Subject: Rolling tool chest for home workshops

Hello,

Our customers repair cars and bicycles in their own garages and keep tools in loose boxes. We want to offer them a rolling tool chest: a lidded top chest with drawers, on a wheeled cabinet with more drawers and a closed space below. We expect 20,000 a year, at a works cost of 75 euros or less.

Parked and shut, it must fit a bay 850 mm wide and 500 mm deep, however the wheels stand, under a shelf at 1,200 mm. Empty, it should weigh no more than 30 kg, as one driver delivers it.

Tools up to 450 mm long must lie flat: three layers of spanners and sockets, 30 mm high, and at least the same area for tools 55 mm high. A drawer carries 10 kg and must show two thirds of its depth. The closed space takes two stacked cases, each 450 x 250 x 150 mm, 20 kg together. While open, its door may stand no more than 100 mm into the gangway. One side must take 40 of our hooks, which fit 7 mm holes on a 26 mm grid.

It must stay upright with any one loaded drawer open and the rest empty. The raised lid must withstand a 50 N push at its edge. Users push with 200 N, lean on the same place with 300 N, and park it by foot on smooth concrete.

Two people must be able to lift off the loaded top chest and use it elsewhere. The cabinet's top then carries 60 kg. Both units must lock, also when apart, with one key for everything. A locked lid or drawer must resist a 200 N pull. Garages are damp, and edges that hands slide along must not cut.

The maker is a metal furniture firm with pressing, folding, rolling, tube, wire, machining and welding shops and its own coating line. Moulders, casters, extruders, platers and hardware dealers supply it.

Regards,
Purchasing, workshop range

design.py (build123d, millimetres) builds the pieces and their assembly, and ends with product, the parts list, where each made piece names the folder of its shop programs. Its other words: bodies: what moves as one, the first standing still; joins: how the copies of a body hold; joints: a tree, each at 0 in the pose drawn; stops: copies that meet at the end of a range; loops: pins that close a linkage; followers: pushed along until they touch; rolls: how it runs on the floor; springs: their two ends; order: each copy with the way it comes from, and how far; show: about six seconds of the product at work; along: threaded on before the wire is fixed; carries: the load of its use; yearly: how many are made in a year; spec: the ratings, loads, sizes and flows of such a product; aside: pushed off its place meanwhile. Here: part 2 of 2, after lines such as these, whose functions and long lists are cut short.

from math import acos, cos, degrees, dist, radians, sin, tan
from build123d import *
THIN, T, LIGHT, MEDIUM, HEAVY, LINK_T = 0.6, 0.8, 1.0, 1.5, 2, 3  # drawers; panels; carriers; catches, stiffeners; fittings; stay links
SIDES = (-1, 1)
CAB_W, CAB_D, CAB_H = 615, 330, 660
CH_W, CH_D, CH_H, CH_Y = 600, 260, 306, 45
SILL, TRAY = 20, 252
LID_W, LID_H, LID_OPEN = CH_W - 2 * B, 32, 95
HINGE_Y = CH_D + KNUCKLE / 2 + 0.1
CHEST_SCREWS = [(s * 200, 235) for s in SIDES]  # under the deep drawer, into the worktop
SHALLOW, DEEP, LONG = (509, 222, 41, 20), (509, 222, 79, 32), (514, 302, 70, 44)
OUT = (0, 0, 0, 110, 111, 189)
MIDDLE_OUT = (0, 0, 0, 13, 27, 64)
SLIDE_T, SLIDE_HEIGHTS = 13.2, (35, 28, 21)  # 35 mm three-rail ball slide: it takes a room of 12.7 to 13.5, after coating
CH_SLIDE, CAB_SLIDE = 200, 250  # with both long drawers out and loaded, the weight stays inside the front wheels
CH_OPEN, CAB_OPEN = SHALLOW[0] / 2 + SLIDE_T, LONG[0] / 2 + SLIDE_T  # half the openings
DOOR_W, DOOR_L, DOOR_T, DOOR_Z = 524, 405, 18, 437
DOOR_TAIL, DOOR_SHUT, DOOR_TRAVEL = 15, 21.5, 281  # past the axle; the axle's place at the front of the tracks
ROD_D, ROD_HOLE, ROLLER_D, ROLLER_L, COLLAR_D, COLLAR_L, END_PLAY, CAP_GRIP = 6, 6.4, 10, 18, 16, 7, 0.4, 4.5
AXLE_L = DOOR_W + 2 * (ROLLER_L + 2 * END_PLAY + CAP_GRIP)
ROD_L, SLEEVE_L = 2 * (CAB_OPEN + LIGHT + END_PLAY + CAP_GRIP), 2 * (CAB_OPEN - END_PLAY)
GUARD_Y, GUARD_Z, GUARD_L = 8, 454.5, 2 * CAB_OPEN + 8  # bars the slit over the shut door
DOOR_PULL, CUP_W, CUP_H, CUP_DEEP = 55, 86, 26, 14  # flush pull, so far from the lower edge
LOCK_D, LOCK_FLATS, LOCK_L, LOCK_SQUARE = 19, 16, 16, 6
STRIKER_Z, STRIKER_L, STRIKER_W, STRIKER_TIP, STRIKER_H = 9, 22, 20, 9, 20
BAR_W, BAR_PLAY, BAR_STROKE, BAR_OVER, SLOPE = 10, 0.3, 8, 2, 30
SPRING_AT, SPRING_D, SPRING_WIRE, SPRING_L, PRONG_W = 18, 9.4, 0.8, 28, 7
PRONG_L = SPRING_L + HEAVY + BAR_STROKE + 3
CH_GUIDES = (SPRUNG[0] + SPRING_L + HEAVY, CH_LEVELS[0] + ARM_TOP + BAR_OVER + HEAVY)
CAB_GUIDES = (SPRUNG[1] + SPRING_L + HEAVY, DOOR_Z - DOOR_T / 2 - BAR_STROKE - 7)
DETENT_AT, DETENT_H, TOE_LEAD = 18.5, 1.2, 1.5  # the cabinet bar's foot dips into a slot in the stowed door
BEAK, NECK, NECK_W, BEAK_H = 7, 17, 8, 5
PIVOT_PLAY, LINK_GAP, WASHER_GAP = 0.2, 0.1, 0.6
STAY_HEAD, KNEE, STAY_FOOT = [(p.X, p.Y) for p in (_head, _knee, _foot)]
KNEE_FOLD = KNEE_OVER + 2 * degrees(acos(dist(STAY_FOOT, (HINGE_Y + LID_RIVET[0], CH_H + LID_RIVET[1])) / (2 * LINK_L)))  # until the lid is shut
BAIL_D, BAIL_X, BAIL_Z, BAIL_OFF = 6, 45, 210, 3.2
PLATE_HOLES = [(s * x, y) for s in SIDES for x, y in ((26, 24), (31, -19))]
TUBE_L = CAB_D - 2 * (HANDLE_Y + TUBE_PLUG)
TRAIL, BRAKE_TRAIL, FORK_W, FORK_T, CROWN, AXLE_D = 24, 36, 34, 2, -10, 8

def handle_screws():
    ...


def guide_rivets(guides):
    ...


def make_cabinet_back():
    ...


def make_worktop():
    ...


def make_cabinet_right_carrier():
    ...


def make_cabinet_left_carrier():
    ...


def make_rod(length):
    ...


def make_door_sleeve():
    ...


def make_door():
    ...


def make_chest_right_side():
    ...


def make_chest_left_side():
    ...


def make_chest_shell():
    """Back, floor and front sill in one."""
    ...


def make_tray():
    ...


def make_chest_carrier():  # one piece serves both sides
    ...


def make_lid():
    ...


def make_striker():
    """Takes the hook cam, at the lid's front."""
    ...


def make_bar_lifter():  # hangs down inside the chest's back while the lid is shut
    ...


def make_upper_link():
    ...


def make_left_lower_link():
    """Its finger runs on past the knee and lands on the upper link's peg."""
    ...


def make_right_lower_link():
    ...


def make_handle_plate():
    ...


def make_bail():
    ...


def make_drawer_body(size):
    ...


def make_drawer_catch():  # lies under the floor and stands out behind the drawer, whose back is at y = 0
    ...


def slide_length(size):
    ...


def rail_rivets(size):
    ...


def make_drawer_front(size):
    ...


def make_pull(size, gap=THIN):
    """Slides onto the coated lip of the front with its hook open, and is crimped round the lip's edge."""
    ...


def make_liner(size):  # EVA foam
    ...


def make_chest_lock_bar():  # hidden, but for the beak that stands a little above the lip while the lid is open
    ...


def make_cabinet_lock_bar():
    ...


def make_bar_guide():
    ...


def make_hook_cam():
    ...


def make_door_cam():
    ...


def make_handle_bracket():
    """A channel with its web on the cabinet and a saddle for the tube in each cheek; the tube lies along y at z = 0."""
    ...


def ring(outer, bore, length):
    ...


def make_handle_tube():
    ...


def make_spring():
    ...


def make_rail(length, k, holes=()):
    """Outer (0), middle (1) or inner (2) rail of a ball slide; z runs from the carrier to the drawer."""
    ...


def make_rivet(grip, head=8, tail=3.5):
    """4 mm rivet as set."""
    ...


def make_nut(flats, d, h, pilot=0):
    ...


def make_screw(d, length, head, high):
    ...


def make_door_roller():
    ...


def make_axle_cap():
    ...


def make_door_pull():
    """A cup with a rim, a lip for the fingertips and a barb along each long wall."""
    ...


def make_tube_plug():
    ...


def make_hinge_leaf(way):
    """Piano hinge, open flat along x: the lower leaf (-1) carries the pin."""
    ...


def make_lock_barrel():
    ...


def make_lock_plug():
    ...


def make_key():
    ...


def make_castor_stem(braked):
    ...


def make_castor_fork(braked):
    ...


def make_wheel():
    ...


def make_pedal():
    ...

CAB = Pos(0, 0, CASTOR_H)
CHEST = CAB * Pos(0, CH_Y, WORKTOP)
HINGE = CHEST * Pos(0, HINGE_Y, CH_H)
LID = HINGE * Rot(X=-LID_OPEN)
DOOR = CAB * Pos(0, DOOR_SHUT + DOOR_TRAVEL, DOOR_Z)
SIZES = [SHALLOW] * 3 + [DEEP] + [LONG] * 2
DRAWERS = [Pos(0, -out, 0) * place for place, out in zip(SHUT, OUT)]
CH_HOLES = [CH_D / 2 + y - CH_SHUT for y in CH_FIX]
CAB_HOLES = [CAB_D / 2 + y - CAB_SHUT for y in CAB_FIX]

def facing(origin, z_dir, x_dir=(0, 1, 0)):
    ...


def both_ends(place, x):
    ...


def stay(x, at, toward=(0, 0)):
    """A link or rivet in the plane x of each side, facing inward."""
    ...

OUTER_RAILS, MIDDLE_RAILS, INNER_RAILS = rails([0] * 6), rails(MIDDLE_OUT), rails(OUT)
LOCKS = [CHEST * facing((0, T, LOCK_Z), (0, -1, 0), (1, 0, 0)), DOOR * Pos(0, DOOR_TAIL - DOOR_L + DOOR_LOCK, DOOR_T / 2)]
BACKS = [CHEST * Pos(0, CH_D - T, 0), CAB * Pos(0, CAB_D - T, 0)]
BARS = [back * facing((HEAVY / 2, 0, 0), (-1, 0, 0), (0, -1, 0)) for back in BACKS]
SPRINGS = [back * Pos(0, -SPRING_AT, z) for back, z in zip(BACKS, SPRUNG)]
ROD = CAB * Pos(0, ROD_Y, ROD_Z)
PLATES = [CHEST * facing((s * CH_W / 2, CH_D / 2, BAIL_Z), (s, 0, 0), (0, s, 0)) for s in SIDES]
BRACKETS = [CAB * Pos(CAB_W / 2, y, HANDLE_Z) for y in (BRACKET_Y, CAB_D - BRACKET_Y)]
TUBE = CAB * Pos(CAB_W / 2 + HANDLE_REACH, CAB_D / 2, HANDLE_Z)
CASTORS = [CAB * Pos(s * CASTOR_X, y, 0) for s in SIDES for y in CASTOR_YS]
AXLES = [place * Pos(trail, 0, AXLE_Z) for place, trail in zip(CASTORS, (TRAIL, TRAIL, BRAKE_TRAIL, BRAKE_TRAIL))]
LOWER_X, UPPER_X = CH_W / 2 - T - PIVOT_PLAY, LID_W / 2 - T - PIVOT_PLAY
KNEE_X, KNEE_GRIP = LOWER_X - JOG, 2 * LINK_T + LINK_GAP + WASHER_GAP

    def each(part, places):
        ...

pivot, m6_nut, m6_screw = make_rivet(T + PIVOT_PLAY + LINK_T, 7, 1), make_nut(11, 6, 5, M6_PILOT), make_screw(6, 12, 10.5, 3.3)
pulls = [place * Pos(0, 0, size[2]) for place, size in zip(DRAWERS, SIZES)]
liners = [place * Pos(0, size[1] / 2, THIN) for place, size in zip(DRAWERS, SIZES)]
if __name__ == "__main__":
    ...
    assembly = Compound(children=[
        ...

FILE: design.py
        CAB * Pos(-CAB_OPEN, CAB_D / 2, 0) * make_cabinet_left_carrier(),  # Cabinet left carrier-1
        CAB * Pos(CAB_OPEN, CAB_D / 2, 0) * make_cabinet_right_carrier(),  # Cabinet right carrier-1
        CAB * Pos(0, GUARD_Y, GUARD_Z) * Rot(Y=90) * make_rod(GUARD_L),  # Guard rod-1
        ROD * Rot(Y=90) * make_rod(ROD_L),  # Door rod-1

        ROD * Pos(-SLEEVE_L / 2, 0, 0) * Rot(Y=90) * make_door_sleeve(),  # Door sleeve-1
        CAB * make_worktop(),  # Worktop-1
        *each(m6_nut, [CHEST * Pos(*at, -T) * Rot(X=180) for at in CHEST_SCREWS]),  # Chest nut
        *each(m6_screw, [CHEST * Pos(*at, T) for at in CHEST_SCREWS]),  # Chest screw
        CAB * make_cabinet_back(),  # Cabinet back-1
        DOOR * make_door(),  # Door-1
        DOOR * Pos(0, DOOR_TAIL - DOOR_L + DOOR_PULL, DOOR_T / 2) * make_door_pull(),  # Door pull-1
        DOOR * Rot(Y=90) * make_rod(AXLE_L),  # Door axle-1
        *each(make_door_roller(), both_ends(DOOR, DOOR_W / 2 + END_PLAY)),  # Door roller
        *each(make_axle_cap(), both_ends(DOOR, AXLE_L / 2 - CAP_GRIP) + both_ends(ROD, ROD_L / 2 - CAP_GRIP)),  # Axle cap
        *each(make_handle_bracket(), BRACKETS),  # Handle bracket
        TUBE * Pos(0, -TUBE_L / 2, 0) * Rot(X=-90) * make_handle_tube(),  # Handle tube-1
        *each(make_tube_plug(), both_ends(TUBE * Rot(Z=90), TUBE_L / 2)),  # Handle plug
        *each(m6_screw, [CAB * facing((CAB_W / 2 + HEAVY, *at), (1, 0, 0)) for at in handle_screws()]),  # Handle screw
        *each(make_castor_stem(False), CASTORS[:2]),  # Castor stem
        *each(make_castor_fork(False), CASTORS[:2]),  # Castor fork
        *each(make_wheel(), AXLES[:2]),  # Castor wheel
        *each(make_castor_stem(True), CASTORS[2:]),  # Brake castor stem
        *each(make_castor_fork(True), CASTORS[2:]),  # Brake castor fork
        *each(make_wheel(), AXLES[2:]),  # Brake castor wheel
        *each(make_pedal(), [place * Pos(0, -FORK_W / 2 - 0.1, 0) * Rot(Y=-22) for place in AXLES[2:]]),  # Brake pedal
        CHEST * make_chest_shell(),  # Chest shell-1
        CHEST * make_chest_left_side(),  # Chest left side-1
        CHEST * make_chest_right_side(),  # Chest right side-1
        *each(make_chest_carrier(), [CHEST * Pos(s * CH_OPEN, CH_D / 2, 0) * Rot(Z=90 - 90 * s) for s in SIDES]),  # Chest carrier
        CHEST * make_tray(),  # Tray-1
        HINGE * make_hinge_leaf(-1),  # Hinge fixed leaf-1
        LID * make_hinge_leaf(1),  # Hinge lid leaf-1
        LID * make_lid(),  # Lid-1
        LID * Pos(0, T - HINGE_Y, STRIKER_Z) * Rot(Z=90) * make_striker(),  # Striker-1
        LID * make_bar_lifter(),  # Bar lifter-1
        stay(LOWER_X, STAY_FOOT, KNEE)[0] * make_left_lower_link(),  # Left lower link-1
        stay(LOWER_X, STAY_FOOT, KNEE)[1] * make_right_lower_link(),  # Right lower link-1
        *each(make_upper_link(), stay(UPPER_X, STAY_HEAD, KNEE)),  # Upper link
        *each(ring(9, 4.3, 0.5), stay(KNEE_X - KNEE_GRIP + WASHER_GAP - 0.05, KNEE)),  # Knee washer
        *each(make_rivet(KNEE_GRIP, 8, 1), stay(KNEE_X - KNEE_GRIP, KNEE)),  # Knee rivet
        *each(pivot, [place * Rot(X=180) for place in stay(CH_W / 2, STAY_FOOT) + stay(LID_W / 2, STAY_HEAD)]),  # Stay rivet
        *each(make_handle_plate(), PLATES),  # Handle plate
        *each(make_bail(), [place * Pos(0, 0, BAIL_OFF) for place in PLATES]),  # Bail
        *each(make_rivet(HEAVY + T + MEDIUM), [place * Pos(*at, HEAVY) for place in PLATES for at in PLATE_HOLES]),  # Plate rivet
        *each(make_lock_barrel(), LOCKS),  # Lock barrel
        *each(make_lock_plug(), LOCKS),  # Lock plug
        *each(make_nut(22, LOCK_D, 3), [place * Pos(0, 0, -T - 3) for place in LOCKS]),  # Lock nut
        LOCKS[0] * Pos(0, 0, -LOCK_L - HEAVY) * make_hook_cam(),  # Hook cam-1
        LOCKS[1] * Pos(0, 0, -LOCK_L - HEAVY) * make_door_cam(),  # Door cam-1
        *each(ring(12, 4.3, 1), [place * Pos(0, 0, -LOCK_L - HEAVY - 1) for place in LOCKS]),  # Cam washer
        *each(make_screw(4, 6, 7.6, 2.2), [place * Pos(0, 0, -LOCK_L - HEAVY - 1) * Rot(X=180) for place in LOCKS]),  # Cam screw
        *each(make_key(), [CHEST * Pos(x, 60, TRAY + T) for x in (-80, -140)]),  # Key
        BARS[0] * make_chest_lock_bar(),  # Chest lock bar-1
        BARS[1] * make_cabinet_lock_bar(),  # Cabinet lock bar-1
        *each(make_spring(), SPRINGS),  # Spring
        *each(make_bar_guide(), [back * Pos(0, 0, z) for back, guides in zip(BACKS, (CH_GUIDES, CAB_GUIDES)) for z in guides]),  # Bar guide
        *each(make_rivet(T + HEAVY), [back * Pos(x, T, z) * Rot(X=-90) for back, guides in zip(BACKS, (CH_GUIDES, CAB_GUIDES)) for x, z in guide_rivets(guides)]),  # Guide rivet
        *each(make_drawer_body(SHALLOW), DRAWERS[:3]),  # Shallow drawer
        DRAWERS[3] * make_drawer_body(DEEP),  # Deep drawer-1
        *each(make_drawer_body(LONG), DRAWERS[4:]),  # Long drawer
        *each(make_drawer_catch(), [place * Pos(0, size[1], 0) for place, size in zip(DRAWERS, SIZES)]),  # Drawer catch
        *each(make_drawer_front(SHALLOW), DRAWERS[:3]),  # Shallow front
        DRAWERS[3] * make_drawer_front(DEEP),  # Deep front-1
        *each(make_drawer_front(LONG), DRAWERS[4:]),  # Long front
        *each(make_pull(SHALLOW), pulls[:4]),  # Chest pull
        *each(make_pull(LONG), pulls[4:]),  # Cabinet pull
        *each(make_liner(SHALLOW), liners[:4]),  # Chest liner
        *each(make_liner(LONG), liners[4:]),  # Cabinet liner
        *each(make_rail(CH_SLIDE, 0, CH_HOLES), OUTER_RAILS[:8]),  # Chest outer rail
        *each(make_rail(CH_SLIDE, 1, CH_HOLES), MIDDLE_RAILS[:8]),  # Chest middle rail
        *each(make_rail(CH_SLIDE, 2, rail_rivets(SHALLOW)), INNER_RAILS[:8]),  # Chest inner rail
        *each(make_rail(CAB_SLIDE, 0, CAB_HOLES), OUTER_RAILS[8:]),  # Cabinet outer rail
        *each(make_rail(CAB_SLIDE, 1, CAB_HOLES), MIDDLE_RAILS[8:]),  # Cabinet middle rail
        *each(make_rail(CAB_SLIDE, 2, rail_rivets(LONG)), INNER_RAILS[8:]),  # Cabinet inner rail
        *each(make_rivet(2 * LIGHT), [place * Pos(x, 0, LIGHT) for k, place in enumerate(OUTER_RAILS) for x in (CH_HOLES if k < 8 else CAB_HOLES)]),  # Carrier rivet
        *each(make_rivet(THIN + LIGHT), [place * Pos(x, 0, SLIDE_T - LIGHT) * Rot(X=180) for k, place in enumerate(INNER_RAILS) for x in rail_rivets(SIZES[k // 2])]),  # Drawer rivet
    ])


def copies(name, *numbers):
    return [f"{name}-{k}" for k in numbers]


def point(place):
    return list(place.position)


def put(names, way, travel=40):
    return {"put": [names] if isinstance(names, str) else names, "from": list(way), "travel": travel}


def pair(name, way, travel=40, left=(1,), right=(2,)):
    """Left and right copies, from outside (way 1) or from inside (-1)."""
    return [put(copies(name, *left), (-way, 0, 0), travel), put(copies(name, *right), (way, 0, 0), travel)]


def hinge(name, on, at, axis, **more):
    return {"name": name, "type": "hinge", "on": on, "moves": name, "at": point(at), "axis": list(axis), **more}


def slide(name, on, at, axis, low, high, **more):
    return {"name": name, "type": "slide", "on": on, "moves": name, "at": point(at), "axis": list(axis), "range": [low, high], **more}


def made(finish, *names, material="steel DC01", **more):
    return {n: {"folder": n.lower().replace(" ", "_"), "material": material, "finish": finish, **more} for n in names}


def bought(what, *names, material="zinc steel", finish="zinc steel", **more):
    return {n: {"bought": what, "material": material, "finish": finish, **more} for n in names}


def thread(male, d, pitch, start, end):
    return [{"male": male, "d": d, "pitch": pitch, "from": [0, 0, start], "to": [0, 0, end]}]


BLACK, RED, STRONG = "#161616 paint", "#e23a28 paint", "structural steel S355"
FRONT, REAR, ABOVE, BELOW, X = (0, -1, 0), (0, 1, 0), (0, 0, 1), (0, 0, -1), (1, 0, 0)
LOCK, CASTOR = "cam lock 19 x 16, square drive, key free in both positions, 2 keys, keyed alike", "swivel castor 75 x 24, stem M10 x 15 with locking patch, 60 kg"
BRAKED, PIANO = "swivel castor 75 x 24 with side brake, stem M10 x 15 with locking patch, 60 kg", "piano hinge 25 x 0.8, 480 long, plain steel, undrilled"

RAILS, LID_SHUT = ("outer", "middle", "inner"), {"left knee": -KNEE_FOLD, "right knee": -KNEE_FOLD}

bodies = {
    "frame": ["Base-1"],
    "lid": ["Lid-1", "Hinge lid leaf-1", "Striker-1", "Bar lifter-1", *copies("Stay rivet", 3, 4)],
    "door": ["Door-1", "Lock barrel-2", "Lock nut-2", "Door pull-1", "Door axle-1", *copies("Door roller", 1, 2), *copies("Axle cap", 1, 2)],
    "chest lock": ["Lock plug-1", "Hook cam-1", "Cam washer-1", "Cam screw-1"],
    "door lock": ["Lock plug-2", "Door cam-1", "Cam washer-2", "Cam screw-2"],
    "chest bar": ["Chest lock bar-1"],
    "cabinet bar": ["Cabinet lock bar-1"],
}
joints = [
    # The lid follows the knees: open, they lie on their pegs past centre, and must be broken by hand before it can fall.
    hinge("lid", "frame", HINGE, X),
    # The sprung lock bar's foot holds the stowed door home; a hand lowers it through its swing
    {"name": "door", "type": "turn-slide", "on": "frame", "moves": "door", "at": point(DOOR), "axis": list(FRONT), "about": list(X),
     "range": {"slide": [0, DOOR_TRAVEL], "turn": [0, 90]}, "after": {"door.slide": DOOR_TRAVEL}, "holds_by": ["Cabinet lock bar-1", "Door-1"]},
    # A key turns either lock at any time, but its cam catches only after lid or door is shut
    hinge("chest lock", "frame", LOCKS[0], FRONT, range=[0, 90], after=LID_SHUT, holds_by=["Lock plug-1", "Lock barrel-1"]),
    hinge("door lock", "door", LOCKS[1], BELOW, range=[0, 90], after={"door.slide": DOOR_TRAVEL, "door.turn": 90}, holds_by=["Lock plug-2", "Lock barrel-2"]),
    slide("chest bar", "frame", SPRINGS[0], ABOVE, -BAR_STROKE, BAR_OVER),
    slide("cabinet bar", "frame", SPRINGS[1], ABOVE, -BAR_STROKE, BAR_OVER),
]
# Spot welds, and plug welds through the holes in backs and tray. The nuts are projection welded. Arc welds: the guard rod's ends,
# the handle's saddles, and stitches along the castor channels' outer corners, from below, once the sides are on the base.
welds = [("Base-1", n) for n in ("Cabinet left side-1", "Cabinet right side-1", "Cabinet back-1", "Left castor channel-1", "Right castor channel-1", *copies("Door stop", 1, 2))]
welds += [(n, m) for n in ("Worktop-1", "Cabinet back-1") for m in ("Cabinet left side-1", "Cabinet right side-1")] + [("Worktop-1", "Cabinet back-1")]

welds += [(n, m) for n in ("Tray-1", "Chest shell-1") for m in ("Chest left side-1", "Chest right side-1")] + [("Tray-1", "Chest shell-1")]
welds += [("Hinge fixed leaf-1", "Chest shell-1")] + [(n, "Lid-1") for n in ("Hinge lid leaf-1", "Striker-1", "Bar lifter-1")]
welds += [(f"Castor nut-{k}", f"{'Right' if k > 2 else 'Left'} castor channel-1") for k in range(1, 5)] + [(f"Handle nut-{k}", f"Stiffener-{(k + 5) // 2}") for k in range(1, 5)]
joins = [["Key-1", "Tray-1", "rests"], ["Key-2", "Tray-1", "rests"], ["Door pull-1", "Door-1", "snap"]]
loops, stops, drawer_steps, loads, shut = [], [], [], [], {}

for k, side in enumerate(("left", "right"), 1):
    lower, upper = f"{side.title()} lower link-1", f"Upper link-{k}"
    welds += [(f"Cabinet {side} carrier-1", n) for n in (f"Cabinet {side} side-1", "Cabinet back-1", "Guard rod-1")]
    welds += [(f"Chest carrier-{k}", n) for n in (f"Chest {side} side-1", "Chest shell-1", "Tray-1")]
    welds += [(f"Stiffener-{k}", f"Chest {side} side-1"), (f"Stiffener-{k + 2}", "Cabinet right side-1"), (f"Chest nut-{k}", "Worktop-1"), (f"Handle bracket-{k}", "Handle tube-1")]
    joins += [[f"Axle cap-{k}", "Door axle-1", "press"], [f"Axle cap-{k + 2}", "Door rod-1", "press"], [f"Handle plug-{k}", "Handle tube-1", "press"]]
    bodies |= {f"{side} stay": [lower, f"Knee washer-{k}", f"Knee rivet-{k}"], f"{side} knee": [upper], f"{side} bail": [f"Bail-{k}"]}
    joints += [
        hinge(f"{side} stay", "frame", stay(LOWER_X, STAY_FOOT)[k - 1], X),
        hinge(f"{side} knee", f"{side} stay", stay(KNEE_X, KNEE)[k - 1], X, range=[-KNEE_FOLD, 0], holds_by=[f"Knee washer-{k}", upper]),
        hinge(f"{side} bail", "frame", PLATES[k - 1] * Pos(0, 0, BAIL_OFF), (0, 3 - 2 * k, 0), range=[0, 90], slack=True),
    ]
    loops.append({"between": [f"{side} knee", "lid"], "at": point(stay(UPPER_X, STAY_HEAD)[k - 1]), "axis": list(X)})
    stops += [
        {"joint": f"{side} knee", "at": 0, "between": [upper, lower]},
        {"joint": f"{side} knee", "at": -KNEE_FOLD, "between": ["Lid-1", f"Chest {side} side-1"]},
        {"joint": f"{side} bail", "at": 90, "between": [f"Bail-{k}", f"Handle plate-{k}"]},
    ]

for k, (fork, axle) in enumerate(zip(CASTORS, AXLES), 1):
    name, n = ("Castor", "Brake castor")[k > 2], (k - 1) % 2 + 1
    bodies |= {f"fork {k}": [f"{name} fork-{n}"], f"wheel {k}": [f"{name} wheel-{n}"]}
    joints += [hinge(f"fork {k}", "frame", fork, ABOVE), hinge(f"wheel {k}", f"fork {k}", axle, REAR)]
    if k > 2:
        bodies[f"brake {n}"] = [f"Brake pedal-{n}"]
        joints.append(hinge(f"brake {n}", f"fork {k}", axle, REAR, range=[0, 44], holds_by=[f"Brake pedal-{n}", f"{name} fork-{n}"]))

for k, (kind, n) in enumerate([("Shallow", 1), ("Shallow", 2), ("Shallow", 3), ("Deep", 1), ("Long", 1), ("Long", 2)], 1):
    unit, m = ("Cabinet", n) if kind == "Long" else ("Chest", k)
    body, front, catch, pull, liner = f"{kind} drawer-{n}", f"{kind} front-{n}", f"Drawer catch-{k}", f"{unit} pull-{m}", f"{unit} liner-{m}"
    outer, middle, inner = (copies(f"{unit} {rail} rail", 2 * m - 1, 2 * m) for rail in RAILS)
    left, right, stage = (4 * k - 3, 4 * k - 2), (4 * k - 1, 4 * k), slide_length(SIZES[k - 1]) / 2
    first, second = MIDDLE_OUT[k - 1], OUT[k - 1] - MIDDLE_OUT[k - 1]
    bodies |= {f"left rail {k}": middle[:1], f"right rail {k}": middle[1:], f"drawer {k}": [body, front, catch, pull, liner, *inner, *copies("Drawer rivet", *left, *right)]}
    joints += [
        slide(f"left rail {k}", "frame", OUTER_RAILS[2 * k - 2], FRONT, -first, stage - first),
        slide(f"right rail {k}", "frame", OUTER_RAILS[2 * k - 1], FRONT, -first, stage - first, after={f"left rail {k}": stage - first}),
        slide(f"drawer {k}", f"left rail {k}", OUTER_RAILS[2 * k - 2], FRONT, -second, stage - second),
    ]
    shut |= {f"left rail {k}": -first, f"right rail {k}": -first, f"drawer {k}": -second}
    welds += [(front, body), (catch, body)]  # the body's rear tabs are spot welded to its own back too
    joins += [[pull, front, "crimp"], [liner, body, "rests"]]
    loads.append({"on": [body], "newtons": 100})
    drawer_steps += [
        # Outer and middle rail come as one, and the rivets are set through holes in the middle rail
        put(outer[0], X, 15), put(outer[1], (-1, 0, 0), 15), *pair("Carrier rivet", -1, 10, left, right), put(middle, FRONT, 2 * stage),
        {"group": f"drawer {k}", "steps": [{"put": [body]}, put(front, FRONT), put(catch, BELOW), put(pull, X, CAB_W), put(inner[0], (-1, 0, 0)), put(inner[1], X),
                                           *pair("Drawer rivet", 1, 10, left, right), put(liner, ABOVE, 80)]},
        put(f"@drawer {k}", FRONT, CAB_D),
    ]

product = {
    "name": "Rolling tool chest",
    "yearly": 20000,
    "pieces": {
        **made(BLACK, "Base", "Cabinet left side", "Cabinet right side", "Cabinet left carrier", "Cabinet right carrier", "Worktop", "Cabinet back"),
        **made(BLACK, "Chest shell", "Chest left side", "Chest right side", "Chest carrier", "Tray", "Lid"),
        **made(BLACK, "Left castor channel", "Right castor channel", "Stiffener", "Handle bracket", "Door stop", "Striker", "Bar lifter", material=STRONG),
        **made("zinc steel", "Chest lock bar", "Cabinet lock bar", material=STRONG),
        **made(RED, "Door", "Drawer catch", *[f"{kind} {part}" for kind in ("Shallow", "Deep", "Long") for part in ("drawer", "front")]),
        **made("zinc steel", "Left lower link", "Right lower link", "Upper link", "Hook cam", "Door cam", material=STRONG),
        **made("zinc steel", "Bar guide"),
        **made("zinc steel", "Door rod", "Door axle", material="mild steel S235"),
        **made("nickel", "Handle plate", "Bail", material=STRONG),
        **made("aluminium", "Chest pull", "Cabinet pull", material="aluminium 6063-T6", set=True),
        **made("black foam", "Chest liner", "Cabinet liner", material="foam"),
        **made("black plastic", "Door sleeve", material="PVC"),
        **made(BLACK, "Handle tube", "Guard rod", material="mild steel S235"),
        **made("stainless steel", "Spring", material="stainless spring steel"),
        **bought("ball-bearing drawer slide 35 x 200, full extension, hold-in detent, release lever, 25 kg", *[f"Chest {n} rail" for n in RAILS], grams=66),
        **bought("ball-bearing drawer slide 35 x 250, full extension, hold-in detent, 25 kg", *[f"Cabinet {n} rail" for n in RAILS], grams=83),
        **bought(PIANO, "Hinge fixed leaf", "Hinge lid leaf", material="steel DC01", finish=BLACK),
        **bought(LOCK, "Lock barrel", material="zinc die-cast", finish="chrome", threads=thread(True, LOCK_D, 1, 0, 0.2 - LOCK_L)),
        **bought(LOCK, "Lock plug", material="zinc die-cast", finish="chrome", threads=thread(False, 4, 0.7, 0.1 - LOCK_L - HEAVY, 6 - LOCK_L)),
        **bought(LOCK, "Lock nut", threads=thread(False, LOCK_D, 1, 0, 3)),
        **bought("key for cam lock", "Key", material="brass", finish="nickel"),
        **bought(CASTOR, "Castor stem", threads=thread(True, 10, 1.5, 0, 15)),
        **bought(CASTOR, "Castor fork"),
        **bought(CASTOR, "Castor wheel", material="polyurethane", finish="black plastic"),
        **bought(BRAKED, "Brake castor stem", threads=thread(True, 10, 1.5, 0, 15)),
        **bought(BRAKED, "Brake castor fork", "Brake pedal"),
        **bought(BRAKED, "Brake castor wheel", material="polyurethane", finish="black plastic"),
        **bought("weld nut M10, DIN 929, plain", "Castor nut", material="mild steel", finish=BLACK, threads=thread(False, 10, 1.5, 0, 8)),
        **bought("weld nut M6, DIN 929, plain", "Handle nut", "Chest nut", material="mild steel", finish=BLACK, threads=thread(False, 6, 1, 0, 5)),
        **bought("blind rivet 4 x 6, steel, low dome head", "Carrier rivet", "Drawer rivet", material="mild steel", set=True),
        **bought("blind rivet 4 x 8, steel, low dome head", "Guide rivet", "Plate rivet", material="mild steel", set=True),
        **bought("semi-tubular rivet 4 x 6, steel, rolled over", "Stay rivet", set=True),
        **bought("semi-tubular rivet 4 x 9, steel, rolled over", "Knee rivet", set=True),
        **bought("nylon shoulder bush 6.2 x 10 x 18, collar 16 x 7", "Door roller", material="PA6", finish="black plastic"),
        **bought("capped push-on retainer for 6 mm rod, steel", "Axle cap", grams=1.1),
        **bought("snap-in flush pull 96 x 36, for sheet 0.8 to 1", "Door pull", material="ABS", finish="black plastic"),
        **bought("ribbed plug for tube dia. 32 x 1", "Handle plug", material="polyethylene", finish="black plastic"),
        **bought("large or penny washer ISO7093 M4, 12 x 1, zinc steel", "Cam washer"),
        "Knee washer": {"bought": "DIN137 M4"},  # zinc plated, like the screws below
        "Chest screw": {"bought": "ISO7380 M6x12"},  # taken out to lift the chest off
        "Handle screw": {"bought": "ISO7380 M6x12"},  # with a locking patch
        "Cam screw": {"bought": "ISO7380 M4x6"},  # with a locking patch
    },
    "bodies": bodies,
    "joins": [[*two, "weld"] for two in welds] + joins,
    "joints": joints,
    "loops": loops,
    "stops": stops + [{"joint": "door.turn", "at": 90, "between": ["Door-1", "Door stop-1"]}],
    "followers": [
        {"joint": "chest bar", "between": ["Chest lock bar-1", "Bar lifter-1"], "toward": -1},
        {"joint": "cabinet bar", "between": ["Cabinet lock bar-1", "Door-1"], "toward": -1},
    ],
    "rolls": {"along": list(X), "wheels": [[f"wheel {k}", bodies[f"wheel {k}"][0]] for k in range(1, 5)]},
    "springs": [{"copy": f"Spring-{k}", "from": [bar, point(at)], "to": ["frame", point(at * Pos(0, 0, SPRING_L))]} for k, bar, at in zip((1, 2), ("chest bar", "cabinet bar"), SPRINGS)],
    "order": [
        {"put": ["Base-1"]}, put(copies("Door stop", 1, 2), ABOVE), put("Cabinet left side-1", (-1, 0, 0), 60),
        {"group": "carriers", "steps": [{"put": ["Guard rod-1"]}, put("Cabinet left carrier-1", (-1, 0, 0)), put("Cabinet right carrier-1", X)]},
        {"group": "worktop", "steps": [{"put": ["Worktop-1"]}, put(copies("Chest nut", 1, 2), BELOW)]},
        {"group": "right side", "steps": [{"put": ["Cabinet right side-1"]}, put(copies("Stiffener", 3, 4), (-1, 0, 0)), put(copies("Handle nut", 1, 2, 3, 4), (-1, 0, 0))]},
        put("@carriers", X, 60), put("@worktop", X, 60), put("@right side", X, 60), put("Cabinet back-1", REAR),
        *[step for k, side in ((1, "Left"), (2, "Right")) for step in (
            {"group": f"channel {k}", "steps": [{"put": [f"{side} castor channel-1"]}, put(copies("Castor nut", 2 * k - 1, 2 * k), ABOVE, 60)]}, put(f"@channel {k}", BELOW, 60))],
        {"group": "chest", "steps": [
            {"group": "left wall", "steps": [{"put": ["Chest left side-1"]}, put("Stiffener-1", X, 60), put("Chest carrier-1", X, 60)]},
            {"group": "right wall", "steps": [{"put": ["Chest right side-1"]}, put("Stiffener-2", (-1, 0, 0), 60), put("Chest carrier-2", (-1, 0, 0), 60)]},
            {"put": ["Chest shell-1"]}, put("Tray-1", ABOVE, 80), put("@left wall", (-1, 0, 0), 60), put("@right wall", X, 60),
            {"group": "lid", "steps": [{"put": ["Lid-1"]}, put("Striker-1", (0, -1, -0.3)), put("Bar lifter-1", (0, -1, 0.3))]},
            put(["Hinge fixed leaf-1", "Hinge lid leaf-1"], REAR), put("@lid", ABOVE),
        ]},
        put("@chest", ABOVE), {"put": copies("Chest screw", 1, 2), "path": [[0, 0, 40], [0, -CH_D, 0]]},
        *[step for k, side, s in ((1, "Left", 1), (2, "Right", -1)) for step in (  # each stay is riveted on the bench
            {"group": f"stay {k}", "steps": [{"put": [f"{side} lower link-1"]}, *[put(f"{n}-{k}", (s, 0, 0)) for n in ("Upper link", "Knee washer", "Knee rivet")]]},
            {"put": [f"@stay {k}"], "path": [[s * 40, 0, 0], [0, 0, 100], [0, -CH_D, 0]]})],
        *pair("Stay rivet", 1, 10, (1, 3), (2, 4)),
        *pair("Bail", 1), *pair("Handle plate", 1), *pair("Plate rivet", 1, 10, (1, 2, 3, 4), (5, 6, 7, 8)),
        put(["Lock barrel-1", "Lock plug-1"], FRONT), put("Lock nut-1", REAR, 25), *[put(n, REAR, 10) for n in ("Hook cam-1", "Cam washer-1", "Cam screw-1")],
        {"put": ["Chest lock bar-1"], "path": [[0, 3 - NECK, 0], [0, 0, CH_H]]},
        {"put": ["Cabinet lock bar-1"], "path": [[0, -100, 0], [0, 0, -200], [0, -CAB_D, 0]]},
        {"put": copies("Spring", 1, 2), "path": [[0, 0, PRONG_L + 1], [0, -100, 0], [0, 0, -PRONG_L], [0, -CAB_D, 0]]},
        {"put": copies("Bar guide", 1, 3), "path": [[0, 0, 15], [0, -CAB_D, 0]]}, put(copies("Bar guide", 2, 4), FRONT, CAB_D), put(copies("Guide rivet", *range(1, 9)), REAR),
        put("Door sleeve-1", BELOW), put("Door rod-1", X, CAB_W), *pair("Door roller", -1, 20),
        {"group": "door", "steps": [{"put": ["Door-1"]}, put("Door pull-1", ABOVE), put(["Lock barrel-2", "Lock plug-2"], ABOVE),
                                    *[put(n, BELOW) for n in ("Lock nut-2", "Door cam-1", "Cam washer-2", "Cam screw-2")]]},
        {**put("@door", FRONT, CAB_D), "aside": {"Cabinet lock bar-1": [0, 0, DETENT_H + 0.1]}}, put("Door axle-1", X, CAB_W),
        *[{"put": copies("Axle cap", k, k + 2), "path": [[s * 8, 0, 0], [0, 0, -80], [s * -60, 0, 0]]} for k, s in enumerate(SIDES, 1)],
        *drawer_steps,
        {"group": "handle", "steps": [{"put": ["Handle tube-1"]}, put(copies("Handle bracket", 1, 2), (-1, 0, 0)), put("Handle plug-1", FRONT), put("Handle plug-2", REAR)]},
        put("@handle", X), put(copies("Handle screw", 1, 2, 3, 4), X, 100),
        *[put([f"Castor {n}-{k}" for n in ("stem", "fork", "wheel")], BELOW) for k in (1, 2)],
        *[put([f"Brake {n}-{k}" for n in ("castor stem", "castor fork", "castor wheel", "pedal")], BELOW) for k in (1, 2)],
        put(copies("Key", 1, 2), ABOVE, 80),
    ],
    "show": [
        {"move": {"left rail 1": 80, "right rail 1": 80, "drawer 1": 80}, "seconds": 0.8},
        {"move": shut, "seconds": 1.2},
        {"move": {"door.slide": DOOR_TRAVEL}, "seconds": 1},
        {"move": {"door.turn": 90}, "seconds": 1},
        {"move": LID_SHUT, "seconds": 1.2},
        {"move": {"chest lock": 90, "door lock": 90}, "seconds": 0.5},
        {"move": {"roll": 250}, "seconds": 1},
    ],
    "carries": loads + [{"on": ["Base-1"], "newtons": 200}, {"on": ["Worktop-1"], "newtons": 600}],
    "spec": {"size": [700, None, None], "loads": [
        {"on": "Bail-1", "newtons": 260, "way": list(ABOVE)}, {"on": "Handle tube-1", "newtons": 200, "way": [-1, 0, 0]},
        {"on": "Handle tube-1", "newtons": 300, "way": list(BELOW)}, {"joint": "lid", "newtons": 50}]},
}
